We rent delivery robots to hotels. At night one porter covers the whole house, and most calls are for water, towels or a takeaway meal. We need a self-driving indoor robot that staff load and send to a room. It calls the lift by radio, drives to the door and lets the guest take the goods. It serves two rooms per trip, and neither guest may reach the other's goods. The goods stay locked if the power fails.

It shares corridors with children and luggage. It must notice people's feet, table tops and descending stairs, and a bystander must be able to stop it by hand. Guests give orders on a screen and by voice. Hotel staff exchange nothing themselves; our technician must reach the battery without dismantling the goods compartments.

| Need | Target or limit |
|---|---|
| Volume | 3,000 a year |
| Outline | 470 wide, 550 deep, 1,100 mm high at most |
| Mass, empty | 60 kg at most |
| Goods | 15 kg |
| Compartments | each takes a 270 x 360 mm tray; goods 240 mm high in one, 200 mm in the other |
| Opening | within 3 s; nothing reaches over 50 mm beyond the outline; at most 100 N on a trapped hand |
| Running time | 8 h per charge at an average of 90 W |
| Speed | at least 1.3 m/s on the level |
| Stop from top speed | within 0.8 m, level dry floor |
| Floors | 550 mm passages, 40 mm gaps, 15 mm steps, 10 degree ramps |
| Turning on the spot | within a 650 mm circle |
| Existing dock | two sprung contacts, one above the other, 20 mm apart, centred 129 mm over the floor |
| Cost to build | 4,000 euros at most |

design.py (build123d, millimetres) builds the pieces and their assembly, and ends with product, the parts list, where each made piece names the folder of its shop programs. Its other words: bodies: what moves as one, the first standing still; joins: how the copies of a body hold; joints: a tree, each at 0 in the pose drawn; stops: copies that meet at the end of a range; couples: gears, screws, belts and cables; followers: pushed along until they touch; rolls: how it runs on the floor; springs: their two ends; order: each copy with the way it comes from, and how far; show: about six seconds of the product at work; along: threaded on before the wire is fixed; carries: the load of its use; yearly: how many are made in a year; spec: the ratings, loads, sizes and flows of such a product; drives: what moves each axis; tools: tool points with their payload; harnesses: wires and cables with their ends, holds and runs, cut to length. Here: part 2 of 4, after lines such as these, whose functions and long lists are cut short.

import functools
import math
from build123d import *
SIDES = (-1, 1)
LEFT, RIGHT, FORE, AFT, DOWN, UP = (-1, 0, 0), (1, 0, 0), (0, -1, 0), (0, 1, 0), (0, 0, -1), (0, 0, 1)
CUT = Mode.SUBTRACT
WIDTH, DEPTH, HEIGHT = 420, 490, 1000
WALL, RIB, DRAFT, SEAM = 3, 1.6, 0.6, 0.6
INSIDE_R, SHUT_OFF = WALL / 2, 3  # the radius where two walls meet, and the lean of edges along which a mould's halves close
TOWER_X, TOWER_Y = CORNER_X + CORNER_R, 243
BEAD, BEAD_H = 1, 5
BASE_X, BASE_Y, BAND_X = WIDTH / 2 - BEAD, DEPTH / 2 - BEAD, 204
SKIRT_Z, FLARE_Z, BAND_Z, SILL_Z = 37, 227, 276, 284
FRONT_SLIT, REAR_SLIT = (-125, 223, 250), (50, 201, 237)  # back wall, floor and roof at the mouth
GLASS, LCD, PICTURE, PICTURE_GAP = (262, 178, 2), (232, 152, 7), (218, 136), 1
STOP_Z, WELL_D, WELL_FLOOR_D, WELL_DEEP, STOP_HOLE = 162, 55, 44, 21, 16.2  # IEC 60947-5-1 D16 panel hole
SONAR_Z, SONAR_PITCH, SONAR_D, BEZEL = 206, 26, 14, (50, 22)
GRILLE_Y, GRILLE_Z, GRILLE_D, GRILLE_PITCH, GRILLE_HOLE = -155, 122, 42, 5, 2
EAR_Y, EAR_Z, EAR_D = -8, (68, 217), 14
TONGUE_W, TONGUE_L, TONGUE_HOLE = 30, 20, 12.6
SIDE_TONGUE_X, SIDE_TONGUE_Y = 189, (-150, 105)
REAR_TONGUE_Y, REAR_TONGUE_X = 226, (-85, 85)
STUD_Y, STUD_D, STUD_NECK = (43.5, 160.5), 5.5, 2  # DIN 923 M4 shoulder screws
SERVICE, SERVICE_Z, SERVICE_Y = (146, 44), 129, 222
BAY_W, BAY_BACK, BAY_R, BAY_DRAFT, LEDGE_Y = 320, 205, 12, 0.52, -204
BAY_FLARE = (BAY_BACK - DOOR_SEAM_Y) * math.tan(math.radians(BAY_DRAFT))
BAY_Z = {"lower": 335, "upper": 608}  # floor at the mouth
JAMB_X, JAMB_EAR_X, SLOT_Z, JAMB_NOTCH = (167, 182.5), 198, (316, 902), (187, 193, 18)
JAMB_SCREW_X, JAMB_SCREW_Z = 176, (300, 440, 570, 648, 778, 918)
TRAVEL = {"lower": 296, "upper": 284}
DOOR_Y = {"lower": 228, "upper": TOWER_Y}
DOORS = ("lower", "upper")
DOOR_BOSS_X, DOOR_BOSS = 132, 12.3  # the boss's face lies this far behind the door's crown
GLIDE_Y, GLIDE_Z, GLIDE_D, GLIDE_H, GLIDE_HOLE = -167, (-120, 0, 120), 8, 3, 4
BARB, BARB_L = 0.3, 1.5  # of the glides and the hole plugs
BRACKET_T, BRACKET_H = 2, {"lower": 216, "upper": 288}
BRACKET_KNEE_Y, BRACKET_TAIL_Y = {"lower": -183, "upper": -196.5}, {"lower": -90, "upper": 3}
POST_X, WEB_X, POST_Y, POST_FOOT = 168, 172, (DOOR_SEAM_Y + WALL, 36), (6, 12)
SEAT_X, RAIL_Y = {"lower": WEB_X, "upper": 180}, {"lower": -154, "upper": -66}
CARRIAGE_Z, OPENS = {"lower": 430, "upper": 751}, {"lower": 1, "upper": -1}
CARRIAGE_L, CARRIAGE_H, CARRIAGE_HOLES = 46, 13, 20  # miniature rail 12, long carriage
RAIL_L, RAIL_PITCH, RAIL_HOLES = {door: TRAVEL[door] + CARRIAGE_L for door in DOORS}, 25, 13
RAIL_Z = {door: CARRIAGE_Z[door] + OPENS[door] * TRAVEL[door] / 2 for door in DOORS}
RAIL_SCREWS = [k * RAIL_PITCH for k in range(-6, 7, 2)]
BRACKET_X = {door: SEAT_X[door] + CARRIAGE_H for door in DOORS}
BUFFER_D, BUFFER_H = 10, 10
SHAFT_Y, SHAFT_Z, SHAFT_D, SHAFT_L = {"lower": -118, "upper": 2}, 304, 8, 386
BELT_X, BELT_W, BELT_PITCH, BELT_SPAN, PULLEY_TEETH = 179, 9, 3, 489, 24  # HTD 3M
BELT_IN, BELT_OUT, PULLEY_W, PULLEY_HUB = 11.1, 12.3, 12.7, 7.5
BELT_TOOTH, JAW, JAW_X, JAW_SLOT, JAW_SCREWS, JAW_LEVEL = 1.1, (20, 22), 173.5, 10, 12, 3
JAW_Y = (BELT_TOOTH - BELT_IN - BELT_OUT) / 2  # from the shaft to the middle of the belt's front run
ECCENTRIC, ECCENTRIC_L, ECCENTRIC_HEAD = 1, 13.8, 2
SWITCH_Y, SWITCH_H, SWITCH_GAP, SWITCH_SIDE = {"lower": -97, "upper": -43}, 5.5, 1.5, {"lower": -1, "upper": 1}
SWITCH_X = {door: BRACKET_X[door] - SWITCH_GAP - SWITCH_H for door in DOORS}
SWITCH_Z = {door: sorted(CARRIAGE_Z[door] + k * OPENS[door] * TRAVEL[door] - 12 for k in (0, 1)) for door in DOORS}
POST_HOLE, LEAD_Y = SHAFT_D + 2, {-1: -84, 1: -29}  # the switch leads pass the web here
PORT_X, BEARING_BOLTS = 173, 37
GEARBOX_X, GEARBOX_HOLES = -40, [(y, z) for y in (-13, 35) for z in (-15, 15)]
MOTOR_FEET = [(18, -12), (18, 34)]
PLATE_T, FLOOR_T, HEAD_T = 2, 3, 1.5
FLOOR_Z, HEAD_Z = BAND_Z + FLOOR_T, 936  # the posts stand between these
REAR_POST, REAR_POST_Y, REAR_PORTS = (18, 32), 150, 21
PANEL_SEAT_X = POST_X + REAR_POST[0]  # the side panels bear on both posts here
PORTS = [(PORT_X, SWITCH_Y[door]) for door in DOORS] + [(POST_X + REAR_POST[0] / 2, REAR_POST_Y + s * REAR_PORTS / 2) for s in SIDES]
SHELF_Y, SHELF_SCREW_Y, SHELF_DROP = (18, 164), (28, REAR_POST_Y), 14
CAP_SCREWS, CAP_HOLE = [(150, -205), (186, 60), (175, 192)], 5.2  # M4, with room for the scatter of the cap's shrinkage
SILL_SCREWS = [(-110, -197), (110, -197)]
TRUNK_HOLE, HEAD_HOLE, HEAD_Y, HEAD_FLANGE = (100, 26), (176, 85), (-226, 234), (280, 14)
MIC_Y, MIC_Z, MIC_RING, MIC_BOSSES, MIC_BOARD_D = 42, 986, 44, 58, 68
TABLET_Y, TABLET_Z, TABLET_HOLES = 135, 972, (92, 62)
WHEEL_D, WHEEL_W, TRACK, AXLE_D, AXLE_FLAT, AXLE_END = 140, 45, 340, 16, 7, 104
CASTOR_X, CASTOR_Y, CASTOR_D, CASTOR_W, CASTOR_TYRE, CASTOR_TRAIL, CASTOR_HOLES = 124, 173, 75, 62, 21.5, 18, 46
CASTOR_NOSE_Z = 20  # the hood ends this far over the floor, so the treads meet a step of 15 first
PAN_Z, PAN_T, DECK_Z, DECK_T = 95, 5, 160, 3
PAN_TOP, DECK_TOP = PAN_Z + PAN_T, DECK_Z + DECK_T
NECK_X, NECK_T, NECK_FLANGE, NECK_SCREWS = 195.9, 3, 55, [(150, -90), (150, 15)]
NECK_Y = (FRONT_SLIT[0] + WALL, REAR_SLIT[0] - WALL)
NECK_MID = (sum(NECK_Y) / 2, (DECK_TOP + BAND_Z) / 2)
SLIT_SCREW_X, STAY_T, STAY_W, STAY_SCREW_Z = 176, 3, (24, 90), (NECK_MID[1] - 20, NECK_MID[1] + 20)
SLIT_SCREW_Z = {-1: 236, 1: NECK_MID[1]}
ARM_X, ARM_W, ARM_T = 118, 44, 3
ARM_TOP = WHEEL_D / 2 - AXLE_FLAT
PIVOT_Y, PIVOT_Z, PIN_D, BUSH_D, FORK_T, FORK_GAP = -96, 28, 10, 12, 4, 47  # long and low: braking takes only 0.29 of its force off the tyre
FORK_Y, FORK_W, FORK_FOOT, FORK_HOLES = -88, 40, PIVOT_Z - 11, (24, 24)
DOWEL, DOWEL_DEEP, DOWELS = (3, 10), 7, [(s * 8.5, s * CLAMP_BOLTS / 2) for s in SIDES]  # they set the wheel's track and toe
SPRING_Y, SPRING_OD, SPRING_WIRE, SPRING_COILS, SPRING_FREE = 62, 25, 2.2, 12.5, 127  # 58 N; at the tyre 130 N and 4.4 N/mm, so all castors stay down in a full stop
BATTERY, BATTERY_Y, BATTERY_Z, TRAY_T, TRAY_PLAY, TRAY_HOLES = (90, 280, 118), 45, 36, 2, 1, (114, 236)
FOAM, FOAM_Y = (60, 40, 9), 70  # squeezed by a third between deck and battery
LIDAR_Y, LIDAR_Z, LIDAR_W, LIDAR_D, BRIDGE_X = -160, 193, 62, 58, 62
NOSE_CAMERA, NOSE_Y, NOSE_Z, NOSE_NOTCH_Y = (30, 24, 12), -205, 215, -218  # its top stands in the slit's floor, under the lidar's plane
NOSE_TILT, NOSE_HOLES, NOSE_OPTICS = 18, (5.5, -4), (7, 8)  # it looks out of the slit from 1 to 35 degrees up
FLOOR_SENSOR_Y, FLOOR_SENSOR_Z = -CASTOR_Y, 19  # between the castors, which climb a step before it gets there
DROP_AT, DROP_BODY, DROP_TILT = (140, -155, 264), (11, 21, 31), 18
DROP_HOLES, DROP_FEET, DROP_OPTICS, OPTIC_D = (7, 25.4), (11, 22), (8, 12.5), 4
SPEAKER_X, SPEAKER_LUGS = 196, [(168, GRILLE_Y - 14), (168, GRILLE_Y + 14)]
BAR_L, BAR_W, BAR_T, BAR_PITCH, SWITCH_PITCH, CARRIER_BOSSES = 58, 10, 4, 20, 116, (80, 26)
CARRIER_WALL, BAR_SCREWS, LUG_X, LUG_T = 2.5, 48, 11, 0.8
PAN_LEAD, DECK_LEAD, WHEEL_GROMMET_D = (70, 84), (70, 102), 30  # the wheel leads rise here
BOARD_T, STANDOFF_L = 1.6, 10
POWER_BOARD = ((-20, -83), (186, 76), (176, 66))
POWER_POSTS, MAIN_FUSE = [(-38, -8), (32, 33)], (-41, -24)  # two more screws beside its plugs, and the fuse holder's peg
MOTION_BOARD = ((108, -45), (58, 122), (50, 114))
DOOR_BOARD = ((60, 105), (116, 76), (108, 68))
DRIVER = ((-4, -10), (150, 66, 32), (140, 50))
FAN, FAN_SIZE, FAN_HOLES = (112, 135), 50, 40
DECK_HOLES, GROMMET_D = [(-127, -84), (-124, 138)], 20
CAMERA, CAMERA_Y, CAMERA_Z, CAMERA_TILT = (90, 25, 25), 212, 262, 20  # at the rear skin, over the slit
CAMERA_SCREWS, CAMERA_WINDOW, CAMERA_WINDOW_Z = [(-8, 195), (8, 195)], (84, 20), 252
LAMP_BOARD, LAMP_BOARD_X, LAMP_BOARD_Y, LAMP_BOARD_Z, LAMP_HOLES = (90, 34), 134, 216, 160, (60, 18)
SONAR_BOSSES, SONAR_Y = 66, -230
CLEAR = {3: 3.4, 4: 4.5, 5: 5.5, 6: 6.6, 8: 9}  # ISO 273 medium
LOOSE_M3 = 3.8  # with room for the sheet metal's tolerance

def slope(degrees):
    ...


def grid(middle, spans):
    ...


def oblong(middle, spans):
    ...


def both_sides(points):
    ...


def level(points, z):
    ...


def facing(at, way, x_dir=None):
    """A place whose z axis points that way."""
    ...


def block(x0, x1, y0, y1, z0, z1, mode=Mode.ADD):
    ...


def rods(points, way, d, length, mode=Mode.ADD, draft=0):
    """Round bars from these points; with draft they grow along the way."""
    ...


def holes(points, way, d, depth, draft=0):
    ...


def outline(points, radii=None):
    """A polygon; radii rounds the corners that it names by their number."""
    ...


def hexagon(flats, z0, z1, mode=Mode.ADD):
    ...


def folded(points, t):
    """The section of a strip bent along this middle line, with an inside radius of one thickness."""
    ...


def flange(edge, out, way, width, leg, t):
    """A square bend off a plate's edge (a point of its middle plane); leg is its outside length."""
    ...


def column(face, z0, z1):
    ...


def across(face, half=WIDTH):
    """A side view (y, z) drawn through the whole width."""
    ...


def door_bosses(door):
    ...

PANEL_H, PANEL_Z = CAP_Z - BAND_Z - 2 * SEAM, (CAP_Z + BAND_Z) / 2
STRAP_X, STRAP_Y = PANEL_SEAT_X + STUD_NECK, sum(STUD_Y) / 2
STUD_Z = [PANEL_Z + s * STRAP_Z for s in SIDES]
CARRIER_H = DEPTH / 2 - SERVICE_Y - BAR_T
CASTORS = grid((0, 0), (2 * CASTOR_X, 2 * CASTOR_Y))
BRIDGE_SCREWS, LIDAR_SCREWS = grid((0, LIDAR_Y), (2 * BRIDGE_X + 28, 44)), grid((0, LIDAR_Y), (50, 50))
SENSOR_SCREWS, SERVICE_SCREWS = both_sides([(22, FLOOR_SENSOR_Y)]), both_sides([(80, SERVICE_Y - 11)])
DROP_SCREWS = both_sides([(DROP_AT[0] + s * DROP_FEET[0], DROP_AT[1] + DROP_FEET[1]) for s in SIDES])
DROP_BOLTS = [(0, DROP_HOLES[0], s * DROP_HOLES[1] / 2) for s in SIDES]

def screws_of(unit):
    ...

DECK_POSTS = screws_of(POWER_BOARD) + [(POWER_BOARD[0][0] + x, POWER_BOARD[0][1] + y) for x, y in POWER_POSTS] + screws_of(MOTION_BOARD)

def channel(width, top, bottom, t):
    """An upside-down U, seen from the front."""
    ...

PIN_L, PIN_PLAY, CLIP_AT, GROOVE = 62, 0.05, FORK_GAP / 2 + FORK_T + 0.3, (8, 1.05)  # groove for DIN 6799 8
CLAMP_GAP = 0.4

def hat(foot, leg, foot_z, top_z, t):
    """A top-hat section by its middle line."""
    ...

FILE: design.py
def make_drop_bracket():
    """Screwed under the floor plate, about the sensor's middle; its bend aims the sensor."""
    z, tip = BAND_Z - DROP_AT[2] - PLATE_T / 2, Vector(0, -DROP_BODY[1] / 2, (DROP_BODY[0] + PLATE_T) / 2).rotate(Axis.X, DROP_TILT)
    side = folded([(tip.Y, tip.Z), (tip.Y + (z - tip.Z) / slope(DROP_TILT), z), (DROP_FEET[1] + 6, z)], PLATE_T)
    with BuildPart() as bracket:
        extrude(Plane.YZ * side, amount=DROP_HOLES[1] / 2 + 5, both=True)
        with Locations(Rot(DROP_TILT, 0, 0)), Locations(*[(x, y) for _, y, x in DROP_BOLTS]):
            Hole(3 / 2)
        holes(both_sides([(*DROP_FEET, z - PLATE_T)]), UP, CLEAR[3], 2 * PLATE_T)
    return bracket.part


NOSE_SEAT = Pos(0, NOSE_Y, NOSE_Z) * Rot(90 - NOSE_TILT, 0, 0)
NOSE_BOLTS = both_sides([NOSE_HOLES])


def make_lidar_bridge():
    """A tongue is folded up from its front edge for the front camera."""
    z, tip = LIDAR_Z - PLATE_T / 2, (NOSE_SEAT * Pos(0, 5, -PLATE_T / 2)).position
    tongue = folded([(LIDAR_Y, z), (tip.Y - (tip.Z - z) * slope(NOSE_TILT), z), (tip.Y, tip.Z)], PLATE_T)
    with BuildPart() as bridge:
        extrude(Plane.XZ.offset(-LIDAR_Y) * hat(BRIDGE_X + 23, BRIDGE_X, PAN_TOP + PLATE_T / 2, z, PLATE_T), amount=LIDAR_W / 2, both=True)
        extrude(Plane.YZ * tongue, amount=NOSE_CAMERA[0] / 2 - 2, both=True)
        holes(level(BRIDGE_SCREWS, PAN_TOP), UP, CLEAR[4], PLATE_T)
        holes(level(LIDAR_SCREWS, LIDAR_Z), DOWN, CLEAR[3], PLATE_T)
        with Locations(NOSE_SEAT), Locations(*NOSE_BOLTS):
            Hole(3 / 2, PLATE_T)
    return bridge.part


CARRIER_SCREWS = [(x, SERVICE_Y - PLATE_T, z) for x, z in grid((0, SERVICE_Z), CARRIER_BOSSES)]


def make_service_bracket():
    y, z = SERVICE_Y - PLATE_T / 2, PAN_TOP + PLATE_T / 2
    with BuildPart() as bracket:
        extrude(Plane.YZ * folded([(BATTERY_Y + BATTERY[1] / 2 + TRAY_PLAY, z), (y, z), (y, SERVICE_Z + 24)], PLATE_T), amount=SERVICE_SCREWS[1][0] + 7, both=True)
        with BuildSketch(Plane(facing((0, SERVICE_Y, SERVICE_Z), FORE))):
            RectangleRounded(BAR_L + 10, BAR_PITCH + 12, 3)
            with Locations(*both_sides([(SWITCH_PITCH / 2, 0)])):
                Circle(12)
        extrude(amount=PLATE_T, mode=CUT)
        holes(CARRIER_SCREWS, AFT, CLEAR[3], PLATE_T)
        holes(level(SERVICE_SCREWS, PAN_TOP), UP, CLEAR[4], PLATE_T)
    return bracket.part


BAR_TAPS = [(x, 0, 0) for x in (-BAR_SCREWS / 2, LUG_X, BAR_SCREWS / 2)]


def make_charging_bar():
    with BuildPart() as bar:
        Box(BAR_L, BAR_W, BAR_T, align=(Align.CENTER, Align.CENTER, Align.MIN))
        holes(BAR_TAPS, UP, 3, BAR_T)
    return bar.part


CLINCH_HOLE = 8.7  # for an M6 self-clinching nut


def make_neck():
    length, height, t = NECK_Y[1] - NECK_Y[0], BAND_Z - DECK_TOP, NECK_T
    with BuildPart() as neck:
        block(NECK_X - t, NECK_X, NECK_Y[0] + 3 * t, NECK_Y[1] - 3 * t, 3 * t - height / 2, height / 2 - 3 * t)
        for s in SIDES:
            flange((NECK_X - t / 2, NECK_MID[0], s * (height / 2 - 2 * t)), (0, 0, s), LEFT, length - 6 * t, NECK_FLANGE, t)
            flange((NECK_X - t / 2, NECK_MID[0] + s * (length / 2 - 2 * t), 0), (0, s, 0), LEFT, height - 6 * t, 28, t)
        holes(level(NECK_SCREWS, -height), UP, CLINCH_HOLE, 2 * height)
        holes(level(PORTS[:2], -height), UP, 12, 2 * height)  # room for the post screws' heads
        holes([(SLIT_SCREW_X, NECK_Y[0], s * (SLIT_SCREW_Z[-1] - NECK_MID[1])) for s in SIDES], AFT, 3, t)
        holes([(SLIT_SCREW_X, NECK_Y[1], 0)], FORE, 3, t)
        holes([(NECK_X, EAR_Y, z - NECK_MID[1]) for z in STAY_SCREW_Z], LEFT, 3, t)
    return neck.part


def make_cover_stay():
    """Widest where it bears on the deck's edge when the cover is kicked."""
    tip, waist = (w / 2 for w in STAY_W)
    half = [(tip, EAR_Z[0] - 10), (waist, DECK_TOP), (tip, STAY_SCREW_Z[1] + 10)]
    with BuildPart() as stay:
        add(across(outline(half + [(-y, z) for y, z in half[::-1]], dict.fromkeys(range(6), 5)), STAY_T / 2))
        holes([(-STAY_T, 0, z) for z in EAR_Z], RIGHT, 4.2, 2 * STAY_T)
        holes([(-STAY_T, 0, z) for z in STAY_SCREW_Z], RIGHT, LOOSE_M3, 2 * STAY_T)
    return stay.part


CAMERA_SEAT = Pos(0, CAMERA_Y, CAMERA_Z) * Rot(-90 - CAMERA_TILT, 0, 0)
CAMERA_BOLTS = both_sides([(22.5, 0, -PLATE_T)])


def make_camera_bracket():
    z, tip = BAND_Z - PLATE_T / 2, (CAMERA_SEAT * Pos(0, 8, -PLATE_T / 2)).position
    side = folded([(CAMERA_SCREWS[0][1] - 7, z), (tip.Y + (z - tip.Z) * slope(CAMERA_TILT), z), (tip.Y, tip.Z)], PLATE_T)
    with BuildPart() as bracket:
        extrude(Plane.YZ * side, amount=15, both=True)
        with BuildSketch(Plane(CAMERA_SEAT)):
            with Locations((0, 1.5)):
                RectangleRounded(56, 13, 3)
            with Locations(*[at[:2] for at in CAMERA_BOLTS]):
                Circle(CLEAR[3] / 2, mode=CUT)
        extrude(amount=-PLATE_T)
        holes(level(CAMERA_SCREWS, BAND_Z), DOWN, CLEAR[3], PLATE_T)
    return bracket.part


# Tower frame and door drives

FOOT_SCREWS = [(GEARBOX_X + x, SHAFT_Y[door] + y) for door in DOORS for x, y in MOTOR_FEET]
TONGUE_Z = PANEL_Z - PANEL_H / 2 - TONGUE_HOLE
TONGUES = [((s * SIDE_TONGUE_X, y), (s, 0, 0)) for s in SIDES for y in SIDE_TONGUE_Y] + [((x, REAR_TONGUE_Y), AFT) for x in REAR_TONGUE_X]


def make_floor_plate():
    x, y = SIDE_TONGUE_X - 3 * FLOOR_T, REAR_TONGUE_Y - 3 * FLOOR_T
    with BuildPart() as plate:
        with BuildSketch(Plane.XY.offset(BAND_Z)):
            add(outline([(-x, -232), (x, -232), (x, y), (-x, y)], {0: 50, 1: 50, 2: 40, 3: 40}))
            with Locations((0, REAR_POST_Y)):  # ears under the rear posts
                RectangleRounded(2 * PANEL_SEAT_X, REAR_POST[1] + 8, 4)
        extrude(amount=FLOOR_T)
        for at, out in TONGUES:
            flange(Vector(*at, BAND_Z + FLOOR_T / 2) - Vector(out) * 2 * FLOOR_T, out, DOWN, TONGUE_W - 4, 22, FLOOR_T)
            holes([Vector(*at, TONGUE_Z) - Vector(out) * FLOOR_T], out, 3, FLOOR_T)
        for d, points in (
            (GROMMET_D, both_sides([TRUNK_HOLE])),
            (CLEAR[6], both_sides(NECK_SCREWS)),
            (CLEAR[5], both_sides(PORTS)),
            (4.2, screws_of(DOOR_BOARD)),
            (3, FOOT_SCREWS + SILL_SCREWS + CAMERA_SCREWS + DROP_SCREWS),
        ):
            holes(level(points, BAND_Z), UP, d, FLOOR_T)
    return plate.part


def make_head_plate():
    """Its front edge is folded up, so that a hand in the upper bay meets no cut edge."""
    x, front, rear = TOWER_X - WALL - 2, HEAD_Y[0] + 2 * HEAD_T, HEAD_Y[1]
    with BuildPart() as plate:
        with BuildSketch():
            add(outline([(-x, front), (x, front), (x, rear), (-x, rear)], {0: 48, 1: 48, 2: 56, 3: 56}))
            with Locations((0, -30)):
                RectangleRounded(240, 220, 20, mode=CUT)
            for at, out in TONGUES:
                with Locations(Vector(*at) + Vector(out) * WALL / 2):
                    RectangleRounded(WALL + 0.5, TONGUE_W + 2, 0.8, rotation=90 * out[1], mode=CUT)
        extrude(amount=HEAD_T)
        flange((0, front, HEAD_T / 2), FORE, UP, *HEAD_FLANGE, HEAD_T)
        for d, points in ((GROMMET_D, both_sides([HEAD_HOLE])), (CLEAR[5], both_sides(PORTS)), (CAP_HOLE, both_sides(CAP_SCREWS))):
            holes(level(points, 0), UP, d, HEAD_T)
    return plate.part


def post_section(side):
    """The front post: a web, a lip for the jamb, a raised seat for the upper door's rail, two ribs with screw ports, and a foot for the side panel."""
    rail = RAIL_Y["upper"]
    steps = [(POST_Y[0], POST_Y[0] + 5, JAMB_X[1] - 0.5), (SWITCH_Y["lower"] - 5, SWITCH_Y["lower"] + 5, SWITCH_X["lower"]), (rail - 10, rail + 10, SEAT_X["upper"]), (SWITCH_Y["upper"] - 5, SWITCH_Y["upper"] + 5, SWITCH_X["upper"])]
    heel, toe, leg = PANEL_SEAT_X - POST_FOOT[0], POST_Y[1] + POST_FOOT[1], POST_Y[1] + WEB_X - POST_X
    foot = [(WEB_X, POST_Y[1]), (PANEL_SEAT_X, POST_Y[1]), (PANEL_SEAT_X, toe), (heel, toe), (heel, leg), (POST_X, leg)]
    points = [(POST_X, POST_Y[0])] + [p for y0, y1, x in steps for p in ((WEB_X, y0), (x, y0), (x, y1), (WEB_X, y1))][1:] + foot
    with BuildSketch() as section:
        add(outline([(side * x, y) for x, y in points]))
        fillet(section.vertices(), 0.6)
        with Locations((side * (POST_X + 5), rail)):
            RectangleRounded(4, 14, 1, mode=CUT)
        with Locations(*[(side * x, y) for x, y in PORTS[:2]]):
            Circle(4.2 / 2, mode=CUT)
    return section.face()


def shelf_place(door):
    """The shelves lean with the liners' draft."""
    return Pos(0, 0, BAY_Z[door] + BAY_FLARE - WALL - (BAY_BACK + WALL) * slope(BAY_DRAFT)) * Rot(BAY_DRAFT, 0, 0)


def shelf_screws(x, y):
    return [tuple((shelf_place(door) * Pos(x, y, -SHELF_DROP)).position) for door in DOORS]


def rail_screws(door, x):
    return [(x, RAIL_Y[door], RAIL_Z[door] + z) for z in RAIL_SCREWS]


BUFFERS = [(SEAT_X[door], RAIL_Y[door], RAIL_Z[door] + s * (RAIL_L[door] + BUFFER_D) / 2) for door in DOORS for s in SIDES]
BEARING_SCREWS = [(POST_X, SHAFT_Y[door], SHAFT_Z + s * BEARING_BOLTS / 2) for door in DOORS for s in SIDES]
IDLER_SCREWS = [(WEB_X, SHAFT_Y[door] + ECCENTRIC, SHAFT_Z + BELT_SPAN) for door in DOORS]
PORT_TAP = 14


def post_taps(side):
    """A front post's tapped holes from its outer side: (x, y, z of the mouth on the right post, thread, depth)."""
    web = WEB_X - POST_X
    seated = [p for door in DOORS for p in rail_screws(door, SEAT_X[door])] + BUFFERS
    switches = [(SWITCH_X[door], SWITCH_Y[door], z, 3, 7 if door == "upper" else SWITCH_X[door] - POST_X) for door in DOORS for z in SWITCH_Z[door] if SWITCH_SIDE[door] == side]
    studs = [(PANEL_SEAT_X, STUD_Y[0], z, 4, POST_FOOT[0]) for z in STUD_Z]
    return [(*p, 3, web if p[0] == WEB_X else SEAT_X["upper"] - POST_X) for p in seated] + switches + studs + [(WEB_X, y, z, 4, web) for _, y, z in BEARING_SCREWS + IDLER_SCREWS]


def front_post(side):
    inward = (-side, 0, 0)
    with BuildPart() as post:
        add(column(post_section(side), FLOOR_Z, HEAD_Z))
        for d, depth in sorted({tap[3:] for tap in post_taps(side)}):
            holes([(side * x, y, z) for x, y, z, *size in post_taps(side) if size == [d, depth]], inward, d, depth)
        holes(shelf_screws(side * WEB_X, SHELF_SCREW_Y[0]), inward, CLEAR[4], WEB_X - POST_X)
        holes([(side * WEB_X, y, SHAFT_Z) for y in (*SHAFT_Y.values(), LEAD_Y[side])], inward, POST_HOLE, WEB_X - POST_X)
        holes([(side * JAMB_SCREW_X, POST_Y[0], z) for z in JAMB_SCREW_Z], AFT, 4, 5)
        for z, way in ((FLOOR_Z, UP), (HEAD_Z, DOWN)):
            holes([(side * x, y, z) for x, y in PORTS[:2]], way, 5, PORT_TAP)
    return post.part


def make_left_post():
    return front_post(-1)


def make_right_post():
    return front_post(1)


def rear_post_section():
    with BuildSketch() as section:
        RectangleRounded(*REAR_POST, 4)
        RectangleRounded(REAR_POST[0] - 6, 10, 1.5, mode=CUT)
        with GridLocations(0, REAR_PORTS, 1, 2):
            Circle(4.2 / 2, mode=CUT)
    return section.face()


REAR_STUD_TAPS = [(-REAR_POST[0] / 2, STUD_Y[1] - REAR_POST_Y, z) for z in STUD_Z]  # right through, to serve either side


def make_rear_post():
    with BuildPart() as post:
        add(column(rear_post_section(), FLOOR_Z, HEAD_Z))
        holes([(-REAR_POST[0] / 2, 0, z) for _, _, z in shelf_screws(0, REAR_POST_Y)], RIGHT, CLEAR[4], REAR_POST[0])
        holes(REAR_STUD_TAPS, RIGHT, 4, REAR_POST[0])
        for z, way in ((FLOOR_Z, UP), (HEAD_Z, DOWN)):
            holes([(0, s * REAR_PORTS / 2, z) for s in SIDES], way, 5, PORT_TAP)
    return post.part


def make_shelf():
    with BuildPart() as shelf:
        extrude(Pos(0, sum(SHELF_Y) / 2, 0) * channel(2 * POST_X, 0, -SHELF_DROP - 7, PLATE_T), amount=(SHELF_Y[1] - SHELF_Y[0]) / 2, both=True)
        holes([(-POST_X, y, -SHELF_DROP) for y in SHELF_SCREW_Y], RIGHT, CLEAR[4], 2 * POST_X)
    return shelf.part


def carriage_screws(door):
    return grid((RAIL_Y[door], CARRIAGE_Z[door]), (CARRIAGE_HOLES, CARRIAGE_HOLES))


def jaw_screws(door):
    return [(SHAFT_Y[door] + JAW_Y + s * JAW_SCREWS / 2, CARRIAGE_Z[door]) for s in SIDES]


def door_bracket(door):
    """It runs from the carriage through the slot and round the corner to the door's bosses; turned over, it serves the left side."""
    x, knee, tail, h, z = BRACKET_X[door] + BRACKET_T / 2, BRACKET_KNEE_Y[door], BRACKET_TAIL_Y[door], BRACKET_H[door] / 2, CARRIAGE_Z[door]
    face = DOOR_BOSS - DOOR_Y[door] + BRACKET_T / 2
    upper = [(tail, 14), (RAIL_Y[door] + 14, 24), (knee + 20, h), (-DEPTH, h)]
    with BuildPart() as bracket:
        extrude(folded([(x, tail + 1), (x, knee), (x - knee + face, face), (DOOR_BOSS_X - 9, face)], BRACKET_T), amount=h + 1, both=True)
        add(across(outline(upper + [(y, -v) for y, v in upper[::-1]], dict.fromkeys((0, 1, 2, 5, 6, 7), 5))), mode=Mode.INTERSECT)
        holes([(BRACKET_X[door], y, v - z) for y, v in carriage_screws(door)], RIGHT, CLEAR[3], BRACKET_T)
        with BuildSketch(Plane.YZ.offset(BRACKET_X[door])):  # slots, to level one belt against the other
            with Locations(*[(y, v - z) for y, v in jaw_screws(door)]):
                SlotCenterToCenter(JAW_LEVEL, CLEAR[3], rotation=90)
        extrude(amount=BRACKET_T, mode=CUT)
        if door == "upper":
            holes([(BRACKET_X[door], GLIDE_Y, v) for v in GLIDE_Z], RIGHT, GLIDE_HOLE, BRACKET_T)
        holes([(u, y, v - z) for u, y, v in door_bosses(door)[3:]], AFT, CLEAR[3] + 0.2, BRACKET_T)
    return bracket.part


def make_lower_door_bracket():
    return door_bracket("lower")


def make_upper_door_bracket():
    return door_bracket("upper")


def make_motor_bracket():
    x, z = PLATE_T / 2, FLOOR_Z - SHAFT_Z + PLATE_T / 2
    with BuildPart() as bracket:
        extrude(Plane.XZ.offset(-11) * folded([(x, 22), (x, z), (26, z)], PLATE_T), amount=31, both=True)
        holes([(0, y, v) for y, v in GEARBOX_HOLES], RIGHT, CLEAR[4], PLATE_T)
        holes([(0, 0, 0)], RIGHT, 14, PLATE_T)
        holes(level(MOTOR_FEET, z - PLATE_T / 2), UP, LOOSE_M3, PLATE_T)
    return bracket.part


PULLEY_SET_X, QUILL_SET_X, FLAT_L, FLAT_Z = BELT_X + (PULLEY_W + PULLEY_HUB) / 2, GEARBOX_X - 38, 7, SHAFT_D / 2 - 0.5
FLATS, GROUND_D = (-PULLEY_SET_X, QUILL_SET_X, PULLEY_SET_X), SHAFT_D - 0.02


def make_cross_shaft():
    with BuildPart() as shaft:
        rods([(-SHAFT_L / 2, 0, 0)], RIGHT, GROUND_D, SHAFT_L)
        chamfer(shaft.edges().filter_by(GeomType.CIRCLE), 0.3)
        for x in FLATS:
            block(x - FLAT_L / 2, x + FLAT_L / 2, -SHAFT_D, SHAFT_D, FLAT_Z, SHAFT_D, CUT)
    return shaft.part


ECCENTRIC_D, ECCENTRIC_FLATS, ECCENTRIC_BORE = SHAFT_D - 0.05, 13, 4.1


def make_eccentric():
    with BuildPart() as bush:
        rods([(0, 0, 0)], UP, ECCENTRIC_D, ECCENTRIC_L)
        chamfer(bush.edges().sort_by(Axis.Z)[0], 0.3)
        hexagon(ECCENTRIC_FLATS, ECCENTRIC_L, ECCENTRIC_L + ECCENTRIC_HEAD)
        holes([(ECCENTRIC, 0, 0)], UP, ECCENTRIC_BORE, ECCENTRIC_L + ECCENTRIC_HEAD)
    return bush.part


def teeth(x, high, places):
    """The outline of 3M teeth that stand on the line x."""
    return [(x + h, y + w) for y in places for h, w in ((0, -0.9), (high, -0.5), (high, 0.5), (0, 0.9))]


def jaw_block(door):
    length = BRACKET_X[door] - JAW_X
    with BuildPart() as body:
        for z in (0, length):
            with BuildSketch(Plane.XY.offset(z)):
                Rectangle(JAW[0] - 2 * z * slope(1), JAW[1] - 2 * z * slope(SHUT_OFF))
        loft(ruled=True)
        fillet(body.edges().group_by(Axis.Z)[1], 2)
        chamfer(body.edges().group_by(Axis.Z)[-1], 0.8)
    return body.part


def jaw_slot():
    """The belt's shape with a lead-in: seven teeth carry the door."""
    back, land, half = -BELT_OUT - JAW_Y, -BELT_IN - JAW_Y, JAW[1] / 2 + 1
    with BuildPart() as slot:
        shape = outline([(back, -half), (land, -half), *teeth(land, BELT_TOOTH, [k * BELT_PITCH for k in range(-3, 4)]), (land, half), (back, half)])
        extrude(Pos(0, 0, JAW_SLOT) * -shape, amount=JAW_SLOT, taper=-DRAFT)
        extrude(Plane.XZ * outline([(-2, 0), (2, 0), (0, 2)]), amount=half, both=True)
    return slot.part


def belt_jaw(door):
    """It is pushed sideways onto the belt, and hangs there until the door's bracket is screwed to it."""
    length = BRACKET_X[door] - JAW_X
    with BuildPart() as jaw:
        add(jaw_block(door))
        add(jaw_slot(), mode=CUT)
        holes([(s * JAW_SCREWS / 2, k * 6, length) for s in SIDES for k in (-1, 0, 1)], DOWN, 4, length - 2, draft=-DRAFT)
        if length > JAW_SLOT + WALL:
            extrude(Pos(0, 0, JAW_SLOT + 2) * outline(oblong((0, 0), (3, JAW[1] - 5)), dict.fromkeys(range(4), 1)), amount=length, taper=-1, mode=CUT)
    return jaw.part


def make_lower_belt_jaw():
    return belt_jaw("lower")


def make_upper_belt_jaw():
    return belt_jaw("upper")


# Circuit boards


def bare_board(size, screws, more=()):
    with BuildPart() as board:
        with BuildSketch():
            RectangleRounded(*size, 2)
        extrude(amount=BOARD_T)
        holes(level([*grid((0, 0), screws), *more], 0), UP, 3.2, BOARD_T)
    return board.part


def make_power_board():
    with BuildPart() as board:
        add(bare_board(*POWER_BOARD[1:], POWER_POSTS))
        holes([(*MAIN_FUSE, 0)], UP, 2.4, BOARD_T)
    return board.part


def make_motion_board():
    return bare_board(*MOTION_BOARD[1:])


def make_door_board():
    return bare_board(*DOOR_BOARD[1:])


def make_lamp_board():
    return bare_board(LAMP_BOARD, LAMP_HOLES)


def make_microphone_board():
    with BuildPart() as board:
        rods([(0, 0, 0)], UP, MIC_BOARD_D, BOARD_T)
        holes(both_sides([(MIC_BOSSES / 2, 0, 0)]), UP, 3.2, BOARD_T)
    return board.part


# Bought parts, by their outsides

ORIGIN = [(0, 0, 0)]
AERIAL_X, AERIAL_Y = (-80, 0, 80), 230
USB_X = {"link": -14, "camera": 8, "lidar": 30, "front_camera": -36}  # the navigation computer's ports
XT60_PITCH, XT60_PIN = 7.2, 3.5

# The units' sockets: the plug, the mouth, the way out, and the way of the row
MOUTHS = {
    "XT60": (15.7, 8.4, 8), "Mini-Fit 2x5": (22.4, 9.8, 9), "JST GH 10": (14, 4.4, 3), "FFC 40": (20.6, 0.8, 3), "U.FL": (3.2, 3.2, 0.8),
    "USB-A": (12.5, 5.1, 12), "USB-C": (8.4, 2.6, 6.5), "micro USB": (7, 2, 6),
    **{f"JST PH {n}": (2 * n + 2, 4.7, 4.5) for n in (3, 4, 5, 6)}, **{f"JST XH {n}": (2.5 * n + 2.5, 5.9, 5) for n in (2, 4, 6)},
}
SOCKETS = {
    "Battery": [("XT60", (-BATTERY[0] / 2, 115, 96), LEFT, AFT), ("JST PH 3", (BATTERY[0] / 2, 125, 96), RIGHT, AFT)],
    "Hub driver": [*[("Mini-Fit 2x5", (s * 52, 33, 15), AFT, RIGHT) for s in SIDES], ("XT60", (-52, 0, DRIVER[1][2]), UP, FORE), ("JST PH 5", (65, -20, 20), RIGHT, AFT)],
    "Navigation computer": [("JST XH 4", (65, -15, 14), RIGHT, AFT), ("JST PH 3", (65, 22, 14), RIGHT, AFT), *[("USB-A", (x, -38, 7), FORE, RIGHT) for x in USB_X.values()]],
    "Lidar": [("micro USB", (0, LIDAR_W / 2, 17), AFT, RIGHT)],
    "Depth camera": [("USB-C", (-36, 4, 0), DOWN, RIGHT)],
    "Front camera": [("USB-C", (-NOSE_CAMERA[0] / 2, -6, NOSE_CAMERA[2] / 2), LEFT, AFT)],
    "Sonar": [("JST PH 4", (23, 0, -7), DOWN, RIGHT)],
    "Floor sensor": [("JST PH 3", (0, 0, PAN_T + 2), UP, RIGHT)],
    "Drop sensor": [("JST PH 3", (0, -3, DROP_BODY[2] / 2), UP, AFT)],
    "Speaker": [("JST XH 2", (-20, 0, GRILLE_Z - PAN_TOP), LEFT, AFT)],
    "Door motor": [("JST PH 6", (-5, 95.5, 0), RIGHT, UP)],
    "Display": [("FFC 40", (-24, 60, -GLASS[2] - LCD[2]), DOWN, RIGHT)],
    "Screen computer": [*[("U.FL", (x / 4, -28, 10), UP, RIGHT) for x in AERIAL_X], ("JST XH 6", (40, 0, 6), RIGHT, AFT), ("JST GH 10", (15, 34, 6), AFT, RIGHT), ("FFC 40", (-24, 34, 6), AFT, RIGHT), ("USB-C", (-40, 0, 6), LEFT, AFT)],
}


def sockets(name):
    for plug, at, out, row in SOCKETS[name]:
        with Locations(facing(at, out, row)):
            Box(*MOUTHS[plug], align=(Align.CENTER, Align.CENTER, Align.MAX), mode=CUT)
        if plug == "XT60":
            rods([Vector(at) - Vector(out) + Vector(row) * s * XT60_PITCH / 2 for s in SIDES], tuple(-Vector(out)), XT60_PIN, MOUTHS[plug][2])


def stepped(*steps, bore=0):
    """A round part from (diameter, from z, to z)."""
    with BuildPart() as part:
        for d, z0, z1 in steps:
            rods([(0, 0, z0)], UP, d, z1 - z0)
        if bore:
            holes([(0, 0, -DEPTH)], UP, bore, 2 * DEPTH)
    return part.part


@functools.cache
def make_screw(name):
    kind, size = name.split()
    d, length = (float(v) for v in size.lstrip("M").split("x"))
    key = {3: 2, 4: 2.5, 5: 3, 6: 4, 8: 6}.get(d)
    with BuildPart() as screw:
        rods(ORIGIN, DOWN, d, length)
        chamfer(screw.edges().sort_by(Axis.Z)[0], 1.1 if kind == "TAPPING" else 0.12 * d)
        if kind == "ISO7380":
            with BuildSketch(Plane.XZ):
                with BuildLine():
                    Polyline((0.42 * d, 0.55 * d), (0, 0.55 * d), (0, 0), (0.95 * d - 0.45 * (d == 6), 0), (0.95 * d - 0.45 * (d == 6), 0.08 * d))
                    RadiusArc((0.42 * d, 0.55 * d), (0.95 * d - 0.45 * (d == 6), 0.08 * d), d)
                make_face()
            revolve()
            hexagon(key, 0.2 * d, d, CUT)
        elif kind == "ISO4762":
            rods(ORIGIN, UP, 1.5 * d + 1, d)
            hexagon(2.5 if d == 3 else key, 0.5 * d, d, CUT)
        elif kind == "ISO10642":
            Cone(d / 2, 1.12 * d, 0.62 * d, align=(None, None, Align.MAX))
            hexagon(key, -0.4 * d, 0, CUT)
        elif kind == "ISO4017":
            hexagon(13, 0, 5.3)
        elif kind == "ISO4026":
            hexagon(d / 2, -0.4 * d, 0, CUT)
        else:
            rods(ORIGIN, UP, 5.5, 2.4)
            fillet(screw.edges().sort_by(Axis.Z)[-1], 1)
            block(-1.5, 1.5, -0.35, 0.35, 1, 3, CUT)
            block(-0.35, 0.35, -1.5, 1.5, 1, 3, CUT)
    return screw.part


def lock_nut(d, flats, body, height):
    with BuildPart() as nut:
        hexagon(flats, 0, body)
        rods(ORIGIN, UP, 0.92 * flats, height)
        holes(ORIGIN, UP, d, height)
    return nut.part


def make_dowel():
    with BuildPart() as dowel:
        rods(ORIGIN, UP, *DOWEL)
        chamfer(dowel.edges().filter_by(GeomType.CIRCLE), 0.3)
    return dowel.part


def make_e_clip():
    with BuildPart() as clip:
        add(stepped((16, 0, 1), bore=GROOVE[0]))
        block(0, 9, -3.4, 3.4, 0, 1, CUT)
    return clip.part


GROMMETS = {POST_HOLE: (7, 14, 1.5), GROMMET_D: (15, 24, 1.5), WHEEL_GROMMET_D: (24, 34, 3)}  # by hole: bore, rim, lip
GROMMET_SEATS = {"Deck grommet": (GROMMET_D, DECK_T), "Floor grommet": (GROMMET_D, FLOOR_T), "Head grommet": (GROMMET_D, HEAD_T), "Post grommet": (POST_HOLE, WEB_X - POST_X), "Pan grommet": (WHEEL_GROMMET_D, PAN_T), "Wheel grommet": (WHEEL_GROMMET_D, DECK_T)}


def grommet(name):
    hole, sheet = GROMMET_SEATS[name]
    bore, rim, lip = GROMMETS[hole]
    with BuildPart() as ring:
        half = [(bore / 2, lip), (rim / 2, lip), (rim / 2, 0), (hole / 2, 0)]
        radii = {**dict.fromkeys((1, 2, 5, 6), 0.4 * lip), **dict.fromkeys((0, 7), 0.2 * lip)}
        revolve(Plane.XZ * outline(half + [(r, -sheet - z) for r, z in half[::-1]], radii))
    return ring.part


HUB_IN, HUB_OUT, RIM_D = (TRACK - WHEEL_W) / 2, (TRACK + WHEEL_W) / 2, 112


def make_hub_stator():
    with BuildPart() as stator:
        add(stepped((AXLE_D, AXLE_END, HUB_OUT - 6), (RIM_D - 20, HUB_IN + 10, HUB_OUT - 12)))
        for s in SIDES:
            block(-AXLE_D, AXLE_D, s * AXLE_FLAT, s * AXLE_D, AXLE_END, ARM_X + ARM_W / 2, CUT)
    return stator.part


def make_hub_rotor():
    with BuildPart() as rotor:
        rods([(0, 0, HUB_IN)], UP, RIM_D, WHEEL_W)
        holes([(0, 0, HUB_OUT)], DOWN, RIM_D - 12, 2)
        rods([(0, 0, HUB_OUT)], DOWN, 34, 2, draft=45)
        add(stepped((AXLE_D + 0.1, HUB_IN, HUB_OUT - 5.9), (RIM_D - 19, HUB_IN + 9.9, HUB_OUT - 11.9)), mode=CUT)
    return rotor.part


def make_tyre():
    with BuildPart() as tyre:
        rods([(0, 0, HUB_IN)], UP, WHEEL_D, WHEEL_W)
        fillet(tyre.edges().filter_by(GeomType.CIRCLE), 8)
        holes([(0, 0, HUB_IN)], UP, RIM_D, WHEEL_W)
    return tyre.part


CASTOR_AXLE, CASTOR_GAP = CASTOR_D / 2 - PAN_Z, CASTOR_W - 2 * CASTOR_TYRE


def make_castor_plate():
    with BuildPart() as plate:
        with BuildSketch():
            RectangleRounded(60, 60, 4)
        extrude(amount=-2)
        add(stepped((43, -9, 0), (10, -42.75, 0)))
        holes(level(grid((0, 0), (CASTOR_HOLES, CASTOR_HOLES)), 0), DOWN, 6, 2)
    return plate.part


def make_castor_hood():
    with BuildPart() as hood:
        with BuildSketch(Plane.YZ):
            with Locations((CASTOR_TRAIL, CASTOR_AXLE)):
                Circle(CASTOR_D / 2 + 3)
                Rectangle(3 * CASTOR_D, 3 * CASTOR_D, rotation=35, align=(Align.CENTER, Align.MAX), mode=CUT)
            with Locations((CASTOR_TRAIL, CASTOR_NOSE_Z - PAN_Z)):
                Rectangle(3 * CASTOR_D, CASTOR_D, align=(Align.CENTER, Align.MAX), mode=CUT)
        extrude(amount=CASTOR_W / 2 - 0.5, both=True)
        rods([(0, 0, -9.2)], DOWN, CASTOR_GAP + 3, CASTOR_D / 2)
        rods([(-CASTOR_GAP / 2, CASTOR_TRAIL, CASTOR_AXLE)], RIGHT, 0.6 * CASTOR_D, CASTOR_GAP)
        for s in SIDES:
            holes([(s * CASTOR_GAP / 2, CASTOR_TRAIL, CASTOR_AXLE)], (s, 0, 0), CASTOR_D + 2, CASTOR_TYRE)
        rods([(4 - CASTOR_W / 2, CASTOR_TRAIL, CASTOR_AXLE)], RIGHT, 6, CASTOR_W - 8)
        holes(ORIGIN, DOWN, 10.2, 42.95)
    return hood.part


def make_castor_wheel():
    with BuildPart() as wheel:
        rods([(0, 0, CASTOR_W / 2)], DOWN, CASTOR_D, CASTOR_TYRE - 0.3)
        fillet(wheel.edges().filter_by(GeomType.CIRCLE), 6)
        add(stepped((54, CASTOR_W / 2 - 1.5, CASTOR_W / 2), bore=18), mode=CUT)
        holes(ORIGIN, UP, 6.2, CASTOR_W / 2 - 3.9)
    return wheel.part


def rail_section(play=0):
    half = [(6 + play, -play), (6 + play, 3.6), (5 + play, 4.6), (5 + play, 5.4), (6 + play, 6.4), (6 + play, 8 + play)]
    return Plane.XZ * outline(half + [(-x, z) for x, z in half[::-1]])


def guide_rail(door):
    with BuildPart() as rail:
        extrude(rail_section(), amount=RAIL_L[door] / 2, both=True)
        with Locations((0, 0, 8)), GridLocations(0, RAIL_PITCH, 1, RAIL_HOLES):
            CounterBoreHole(1.75, 3, 4.5)
    return rail.part


CARRIAGE_TAPS = level(grid((0, 0), (CARRIAGE_HOLES, CARRIAGE_HOLES)), CARRIAGE_H)


def make_carriage():
    with BuildPart() as carriage:
        block(-13.5, 13.5, -16.2, 16.2, 3, CARRIAGE_H)
        block(-13, 13, -CARRIAGE_L / 2, CARRIAGE_L / 2, 3, CARRIAGE_H - 0.5)
        extrude(rail_section(0.1), amount=CARRIAGE_L, both=True, mode=CUT)
        holes(CARRIAGE_TAPS, DOWN, 3, 3.5)
    return carriage.part


def make_belt():
    run = teeth(-BELT_IN, BELT_TOOTH, range(3 * BELT_PITCH, BELT_SPAN - 2 * BELT_PITCH, BELT_PITCH))
    with BuildPart() as belt:
        with BuildSketch(Plane.YZ):
            with Locations((0, BELT_SPAN / 2)):
                SlotCenterToCenter(BELT_SPAN, 2 * BELT_OUT, rotation=90)
            with BuildLine():  # no teeth on the two wraps
                for s, z in zip(SIDES, (0, BELT_SPAN)):
                    Polyline((-s * BELT_IN, 0), *[(s * y, v) for y, v in run], (-s * BELT_IN, BELT_SPAN))
                    ThreePointArc((-BELT_IN, z), (0, z + s * BELT_IN), (BELT_IN, z))
            make_face(mode=CUT)
        extrude(amount=BELT_W / 2, both=True)
    return belt.part


def toothed_wheel(hub):
    with BuildPart() as wheel:
        with BuildSketch():
            Circle(BELT_IN)
            with PolarLocations(BELT_IN - 0.3, PULLEY_TEETH):
                Circle(0.98, mode=CUT)
        extrude(amount=PULLEY_W / 2, both=True)
        add(stepped((26, -PULLEY_W / 2, 1.2 - PULLEY_W / 2), (26, PULLEY_W / 2 - 1.2, PULLEY_W / 2), (16, *hub)))
        holes([(0, 0, -20)], UP, SHAFT_D, 40)
    return wheel.part


def make_pulley():
    with BuildPart() as pulley:
        add(toothed_wheel((0, PULLEY_W / 2 + PULLEY_HUB)))
        holes([(0, 0, PULLEY_SET_X - BELT_X)], RIGHT, 4, 9)
    return pulley.part


def make_idler():
    return toothed_wheel((WEB_X - BELT_X + 0.2, WEB_X + ECCENTRIC_L - BELT_X - 0.2))


def make_gearmotor():
    with BuildPart() as motor:
        block(-33, 0, -18, 40, -20, 20)
        fillet(motor.edges().filter_by(Axis.X), 3)
        rods([(-16.5, 40, 0)], AFT, 31.5, 52)
        block(-28, -5, 92, 99, -11, 11)  # encoder and socket
        rods(ORIGIN, RIGHT, 13.6, 1)
        holes([(1, 0, 0)], LEFT, 12.1, 34)
        holes([(0, y, z) for y, z in GEARBOX_HOLES], LEFT, 4, 7)
        sockets("Door motor")
    return motor.part


def make_gearmotor_quill():
    with BuildPart() as quill:
        rods([(1, 0, 0)], LEFT, 12, 36)
        rods([(-33.2, 0, 0)], LEFT, 16, 9)
        holes([(1, 0, 0)], LEFT, SHAFT_D, 44)
        holes([(QUILL_SET_X - GEARBOX_X, 0, 0)], UP, 4, 9)
    return quill.part


def make_bearing_housing():
    with BuildPart() as housing:
        with BuildSketch():
            SlotCenterToCenter(BEARING_BOLTS, 11, rotation=90)
        extrude(amount=4)
        rods(ORIGIN, UP, 27, 11)
        holes(ORIGIN, UP, 12.1, 11)
        holes([(0, 0, 2.9)], UP, 16.1, 6.2)
        holes([(0, s * BEARING_BOLTS / 2, 0) for s in SIDES], UP, 4.8, 4)
    return housing.part


GRUB_AT = 13.2


def make_bearing_insert():
    with BuildPart() as insert:
        add(stepped((12, 0.5, 16), (16, 3, 9), bore=SHAFT_D))
        holes([(0, 0, GRUB_AT)], RIGHT, 3, 7)
    return insert.part


def make_battery():
    with BuildPart() as pack:
        Box(*BATTERY, align=(Align.CENTER, Align.CENTER, Align.MIN))
        fillet(pack.edges(), 3)
        sockets("Battery")
    return pack.part


def make_battery_pad():
    with BuildPart() as pad:
        Box(*FOAM, align=(Align.CENTER, Align.CENTER, Align.MIN))
    return pad.part


def finned_unit(name, unit):
    (w, d, h), screws = unit[1:]
    with BuildPart() as box:
        block(-w / 2, w / 2, -d / 2, d / 2, 0, 2)
        block(10 - w / 2, w / 2 - 10, -d / 2, d / 2, 0, h)
        with Locations((0, 0, h)), GridLocations(8, 0, 15, 1):
            Box(5, d, 8, mode=CUT)
        for x, y, _ in [at for _, at, out, _ in SOCKETS[name] if out == UP]:
            block(x - 9, x + 9, y - 12, y + 12, 0, h)
        holes(level(grid((0, 0), screws), 0), UP, CLEAR[3], 2)
        sockets(name)
    return box.part


def make_fan():
    with BuildPart() as fan:
        with BuildSketch():
            RectangleRounded(FAN_SIZE, FAN_SIZE, 4)
            Circle(FAN_SIZE / 2 - 1.5, mode=CUT)
            Circle(12)
            with PolarLocations(17.5, 7):
                Rectangle(13, 4)
        extrude(amount=12)
        holes(level(grid((0, 0), (FAN_HOLES, FAN_HOLES)), 0), UP, CLEAR[3], 12)
    return fan.part


def make_lidar():
    with BuildPart() as lidar:
        with BuildSketch():
            RectangleRounded(LIDAR_W, LIDAR_W, 6)
        extrude(amount=FRONT_SLIT[1] + 2 - LIDAR_Z)
        add(stepped((LIDAR_D - 5, 0, 37), (LIDAR_D, 37, FRONT_SLIT[2] - 3.5 - LIDAR_Z)))
        holes([(x, y - LIDAR_Y, 0) for x, y in LIDAR_SCREWS], UP, 3, 7)
        sockets("Lidar")
    return lidar.part


def make_floor_sensor():
    with BuildPart() as sensor:
        with BuildSketch():
            SlotOverall(56, 30)
        extrude(amount=-2)
        add(stepped((30, FLOOR_SENSOR_Z + 11 - PAN_Z, 0), (18, FLOOR_SENSOR_Z - PAN_Z, 0), (18, 0, PAN_T + 2)))
        holes([(x, 0, 0) for x, _ in SENSOR_SCREWS], DOWN, CLEAR[4], 2)
        sockets("Floor sensor")
    return sensor.part


def make_drop_sensor():
    with BuildPart() as sensor:
        Box(*DROP_BODY)
        holes([(0, -DROP_BODY[1] / 2, -z) for z in DROP_OPTICS], AFT, OPTIC_D, 0.5)
        holes([Vector(at) - (DROP_BODY[0], 0, 0) for at in DROP_BOLTS], RIGHT, 3.2, 2 * DROP_BODY[0])
        sockets("Drop sensor")
    return sensor.part


def make_panel_stud():
    with BuildPart() as stud:
        add(stepped((4, -6, 0), (STUD_D, 0, STUD_NECK), (8.5, STUD_NECK, STUD_NECK + 2.4)))
        block(-5, 5, -0.6, 0.6, STUD_NECK + 1.2, STUD_NECK + 3, CUT)
    return stud.part


def push_in(head, height, hole, sheet):
    """A domed nylon button whose hollow, slit shank snaps behind the sheet."""
    with BuildPart() as button:
        add(stepped((head, 0, height), (hole, -sheet, 0)))
        fillet(button.edges().sort_by(Axis.Z)[-1], 0.8 * height)
        with Locations((0, 0, -sheet - BARB_L / 2)):
            Cone(hole / 2 - BARB, hole / 2 + BARB, BARB_L)
        holes([(0, 0, 0)], DOWN, hole - 1.6, sheet + BARB_L)
        block(-0.6, 0.6, -hole, hole, -sheet - BARB_L, 0, CUT)
    return button.part


def make_sonar():
    with BuildPart() as sonar:
        block(-SONAR_BOSSES / 2 - 4, SONAR_BOSSES / 2 + 4, -10, 10, -BOARD_T, 0)
        block(-29, 29, -9, 9, -7, 0)
        rods(both_sides([(SONAR_PITCH / 2, 0, 0)]), UP, SONAR_D, BASE_Y + SONAR_Y - 0.6)
        holes(both_sides([(SONAR_BOSSES / 2, 0, 0)]), DOWN, 3.2, BOARD_T)
        sockets("Sonar")
    return sonar.part


def make_speaker():
    with BuildPart() as speaker:
        block(-20, 0, -22, 22, 0, 2 * (GRILLE_Z - PAN_TOP))
        block(-34, -20, -20, 20, 0, 2)
        holes([(-3, 0, GRILLE_Z - PAN_TOP)], RIGHT, 14, 3, draft=75)
        holes([(x - SPEAKER_X, y - GRILLE_Y, 0) for x, y in SPEAKER_LUGS], UP, CLEAR[4], 2)
        sockets("Speaker")
    return speaker.part


def panel_switch(collar, collar_h, thread, deep, tags):
    with BuildPart() as switch:
        add(stepped((collar, 0, collar_h), (thread, -deep, 0)))
        with Locations(*level(tags, -deep - 3)):
            Box(2.8, 0.5, 6)
    return switch.part


STOP_TAGS, SWITCH_TAGS, REAR_SWITCH = grid((0, 0), (8, 8)), [(0, -4), (0, 4)], (22, 2, 19, 26)


def make_release_button():
    """A key switch; staff keep the key, which comes out only with the brakes on."""
    with BuildPart() as switch:
        add(panel_switch(*REAR_SWITCH, SWITCH_TAGS))
        add(stepped((13, REAR_SWITCH[1] - 0.5, REAR_SWITCH[1]), bore=12), mode=CUT)
        block(-1, 1, -4, 4, -14, REAR_SWITCH[1], CUT)
    return switch.part


def make_stop_head():
    with BuildPart() as head:
        add(stepped((14, 5, 9), (30, 9, WELL_DEEP + BEAD)))
        fillet(head.edges().sort_by(Axis.Z)[-1], 3)
    return head.part


def make_end_switch():
    with BuildPart() as switch:
        block(-6, 21, -5, 5, 0, SWITCH_H)
        with Locations((0, 0, SWITCH_H)):
            CounterBoreHole(1.6, 3.1, 2)
    return switch.part


def make_screen_frame():
    with BuildPart() as frame:
        with BuildSketch():
            RectangleRounded(*GLASS[:2], 3)
        extrude(amount=-GLASS[2])
        Box(PICTURE[0] + 2 * PICTURE_GAP, PICTURE[1] + 2 * PICTURE_GAP, 2 * GLASS[2], mode=CUT)
    return frame.part


def make_display():
    with BuildPart() as display:
        Box(*PICTURE, GLASS[2], align=(Align.CENTER, Align.CENTER, Align.MAX))
        block(-LCD[0] / 2, LCD[0] / 2, -LCD[1] / 2, LCD[1] / 2, -GLASS[2] - LCD[2], -GLASS[2])
        sockets("Display")
    return display.part


def make_aerial():
    with BuildPart() as aerial:
        block(-23, 23, -5, 5, 0, 1)
    return aerial.part


def make_screen_computer():
    with BuildPart() as computer:
        add(bare_board((TABLET_HOLES[0] + 8, TABLET_HOLES[1] + 8), TABLET_HOLES))
        block(-40, 40, -34, 34, BOARD_T, 10)
        sockets("Screen computer")
    return computer.part


def make_tie_mount():
    with BuildPart() as mount:
        block(-6, 6, -6, 6, 0, 1.2)
        block(-4, 4, -2, 2, 0, 4)
        block(-2, 2, -2, 2, 1.2, 2.8, CUT)
    return mount.part


def make_depth_camera():
    with BuildPart() as camera:
        with BuildSketch():
            SlotOverall(*CAMERA[:2])
        extrude(amount=CAMERA[2])
        holes([(x, 0, CAMERA[2]) for x in (-28, -10, 22, 33)], DOWN, 8, 1)
        holes([(x, 0, 0) for x, _, _ in CAMERA_BOLTS], UP, 3, 5)
        sockets("Depth camera")
    return camera.part


def make_front_camera():
    with BuildPart() as camera:
        with BuildSketch():
            RectangleRounded(*NOSE_CAMERA[:2], 3)
        extrude(amount=NOSE_CAMERA[2])
        holes(both_sides([(*NOSE_OPTICS, NOSE_CAMERA[2])]), DOWN, OPTIC_D, 0.5)
        holes(level(NOSE_BOLTS, 0), UP, 3.2, NOSE_CAMERA[2])
        sockets("Front camera")
    return camera.part


# Where every copy stands. Pairs run left, right; the doors' parts run lower, upper.

HERE = [Location()]


def toward(way, points, x_dir=None):
    return [facing(p, way, x_dir) for p in points]


def outward(points, way=1, x_dir=None):
    """These places on the right side and their mirror images on the left, facing out (or in)."""
    return [facing((s * x, y, z), (s * way, 0, 0), x_dir) for s in SIDES for x, y, z in points]


def turned_over(at):
    return [Pos(at) * Rot(0, angle, 0) for angle in (180, 0)]


def per_door(places):
    return [p for door in DOORS for p in places(door)]


CARRIER = facing((0, SERVICE_Y, SERVICE_Z), AFT)
STOP = facing((0, WELL_DEEP - BASE_Y, STOP_Z), FORE)
HUBS = outward([(0, 0, WHEEL_D / 2)])
SPRINGS = both_sides([(ARM_X, SPRING_Y)])
REAR_SWITCHES = [CARRIER * Pos(s * SWITCH_PITCH / 2, 0, CARRIER_H) for s in SIDES]
BARS = [CARRIER * Pos(0, s * BAR_PITCH / 2, CARRIER_H) for s in SIDES]
BEARINGS = outward([(POST_X, SHAFT_Y[door], SHAFT_Z) for door in DOORS], -1)
GEARMOTORS = [Pos(GEARBOX_X, SHAFT_Y[door], SHAFT_Z) for door in DOORS]
END_SWITCHES = per_door(lambda door: [facing((SWITCH_SIDE[door] * SWITCH_X[door], SWITCH_Y[door], z), (SWITCH_SIDE[door], 0, 0), UP) for z in SWITCH_Z[door]])
STANDOFFS = toward(UP, level(DECK_POSTS, DECK_Z) + level(screws_of(DOOR_BOARD), BAND_Z))
DOOR_INSERTS = per_door(lambda door: toward(AFT, door_bosses(door)))
JAW_INSERTS = per_door(lambda door: outward([(BRACKET_X[door], y, z) for y, z in jaw_screws(door)]))
DROP_BRACKETS = [Pos(at) for at in both_sides([DROP_AT])]
DROP_SENSORS = [bracket * Rot(DROP_TILT, 0, 0) * Rot(0, -90 * s, 0) for s, bracket in zip(SIDES, DROP_BRACKETS)]
STRAPS = [facing((s * STRAP_X, STRAP_Y, z), (-s, 0, 0), (0, -s, 0)) for s in SIDES for z in STUD_Z]


def lifted(places, by):
    return [p * Pos(0, 0, by) for p in places]


def under_slit(x, y):
    """A tie mount's seat under the floor of a cover's slit."""
    return x, y, (FRONT_SLIT if y < 0 else REAR_SLIT)[1] - WALL + (DEPTH / 2 - 6 - abs(y)) * slope(DRAFT)


# Tie mounts: the place, the way its face looks, the way the bundle runs, the bundle's radius, and its seat
SWITCH_TIES, SWITCH_TIE_PITCH = 5, {door: TRAVEL[door] / 4 for door in DOORS}
TIES = {
    **{name: ((x, y, DECK_TOP), UP, AFT, r, "Deck-1") for name, x, y, r in (
        ("service", -138, 88, 3), ("left", -128, -10, 3), *[(name, x, 72, 1.8) for name, x in USB_X.items()], ("logic", 95, 80, 2), ("fan", 135, 72, 1),
        ("left_wheel", -60, 66, 3.8), ("right_wheel", 54, 66, 3.8))},
    **{name: ((x, y, PAN_TOP), UP, along, r, "Pan-1") for name, x, y, along, r in (
        ("battery", -96, -34, AFT, 4.8), ("battery_tail", -96, 112, AFT, 4.8), ("service_tail", -112, 175, RIGHT, 3),
        ("nose_right", 112, -165, AFT, 2.4), ("nose", 50, -220, RIGHT, 2.2), ("nose_left", -88, -212, RIGHT, 1.2))},
    "panel": ((0, 194, PAN_TOP + PLATE_T), UP, RIGHT, 1.5, "Service bracket-1"),
    "bridge": ((-50, -150, LIDAR_Z), UP, AFT, 1.8, "Lidar bridge-1"),
    **{name: (under_slit(x, y), DOWN, along, r, "Front cover-1" if y < 0 else "Rear cover-1") for name, x, y, along, r in (
        ("fascia_left", -84, -202, RIGHT, 1), ("fascia", 58, -202, RIGHT, 2.1), ("fascia_right", 120, -140, AFT, 2.3),
        ("tail_left", -95, 212, RIGHT, 1.3), ("tail_middle", 0, 212, RIGHT, 1.3), ("tail_right", 95, 212, RIGHT, 1.3), ("tail_lamp", 152, 138, AFT, 1.6), ("tail", 152, 62, AFT, 1.6))},
    **{name: ((x, y, BAND_Z), DOWN, along, r, "Floor plate-1") for name, x, y, along, r in (
        ("trunk", 70, -10, AFT, 2.2), ("lidar_top", 24, -8, AFT, 1.8), ("camera_rear", -30, 140, AFT, 1.8), ("camera_top", 4, 60, AFT, 1.8), ("link_top", -45, 28, RIGHT, 1.8),
        ("front_camera_fore", -36, -75, AFT, 1.8), ("front_camera_top", -32, -15, AFT, 1.8), ("drop", 80, -118, AFT, 1.6), ("drop_middle", 0, -158, RIGHT, 1.2), ("drop_left", -80, -158, RIGHT, 1.2))},
    **{name: ((x, y, FLOOR_Z), UP, along, r, "Floor plate-1") for name, x, y, along, r in (
        ("floor_left", -128, -45, AFT, 2), ("floor_rear", -128, 60, AFT, 2), ("floor_middle", -45, 122, RIGHT, 2), ("floor_right", 130, 2, AFT, 2), ("motor", 40, 5, AFT, 2.5), ("floor_link", -152, 66, AFT, 1.8))},
    **{f"{door}_{k}": ((s * WEB_X, LEAD_Y[s], SWITCH_Z[door][0] - 55 + k * SWITCH_TIE_PITCH[door]), (s, 0, 0), UP, 1.8, "Left post-1" if s < 0 else "Right post-1")
       for door, s in SWITCH_SIDE.items() for k in range(SWITCH_TIES)},
    **{f"riser_{k}_{n}": ((s * HEAD_HOLE[0], REAR_POST_Y - REAR_POST[1] / 2, z), FORE, UP, r, f"Rear post-{k + 1}") for k, (s, r) in enumerate(zip(SIDES, (1.8, 2.4))) for n, z in enumerate((360, 610, 860))},
}

PLACES = {
    "Pan": HERE,
    "Castor plate": [Pos(*c, PAN_Z) for c in CASTORS],
    "Castor hood": [Pos(*c, PAN_Z) for c in CASTORS],
    "Castor wheel": [facing((x, y + CASTOR_TRAIL, CASTOR_D / 2), (s, 0, 0)) for x, y in CASTORS for s in SIDES],
    "Fork": [Pos(s * ARM_X, FORK_Y) for s in SIDES],
    "Swing arm": [Pos(s * ARM_X, 0) for s in SIDES],
    "Pivot bush": [facing((s * ARM_X + k * ARM_W / 2, PIVOT_Y, PIVOT_Z), (k, 0, 0)) for s in SIDES for k in SIDES],
    "Pivot pin": outward([(ARM_X, PIVOT_Y, PIVOT_Z)]),
    "Pivot clip": [facing((s * ARM_X + k * CLIP_AT, PIVOT_Y, PIVOT_Z), (k, 0, 0), UP) for s in SIDES for k in SIDES],
    "Axle clamp": [Pos(s * ARM_X, 0, ARM_TOP) * Rot(0, 0, 90 - 90 * s) for s in SIDES],
    "Axle dowel": [Pos(s * ARM_X + x, y, ARM_TOP + CLAMP_GAP + DOWEL_DEEP - DOWEL[1]) for s in SIDES for x, y in DOWELS],
    "Axle pad": [Pos(s * ARM_X, 0, ARM_TOP - ARM_T) for s in SIDES],
    "Hub stator": HUBS,
    "Hub rotor": HUBS,
    "Tyre": HUBS,
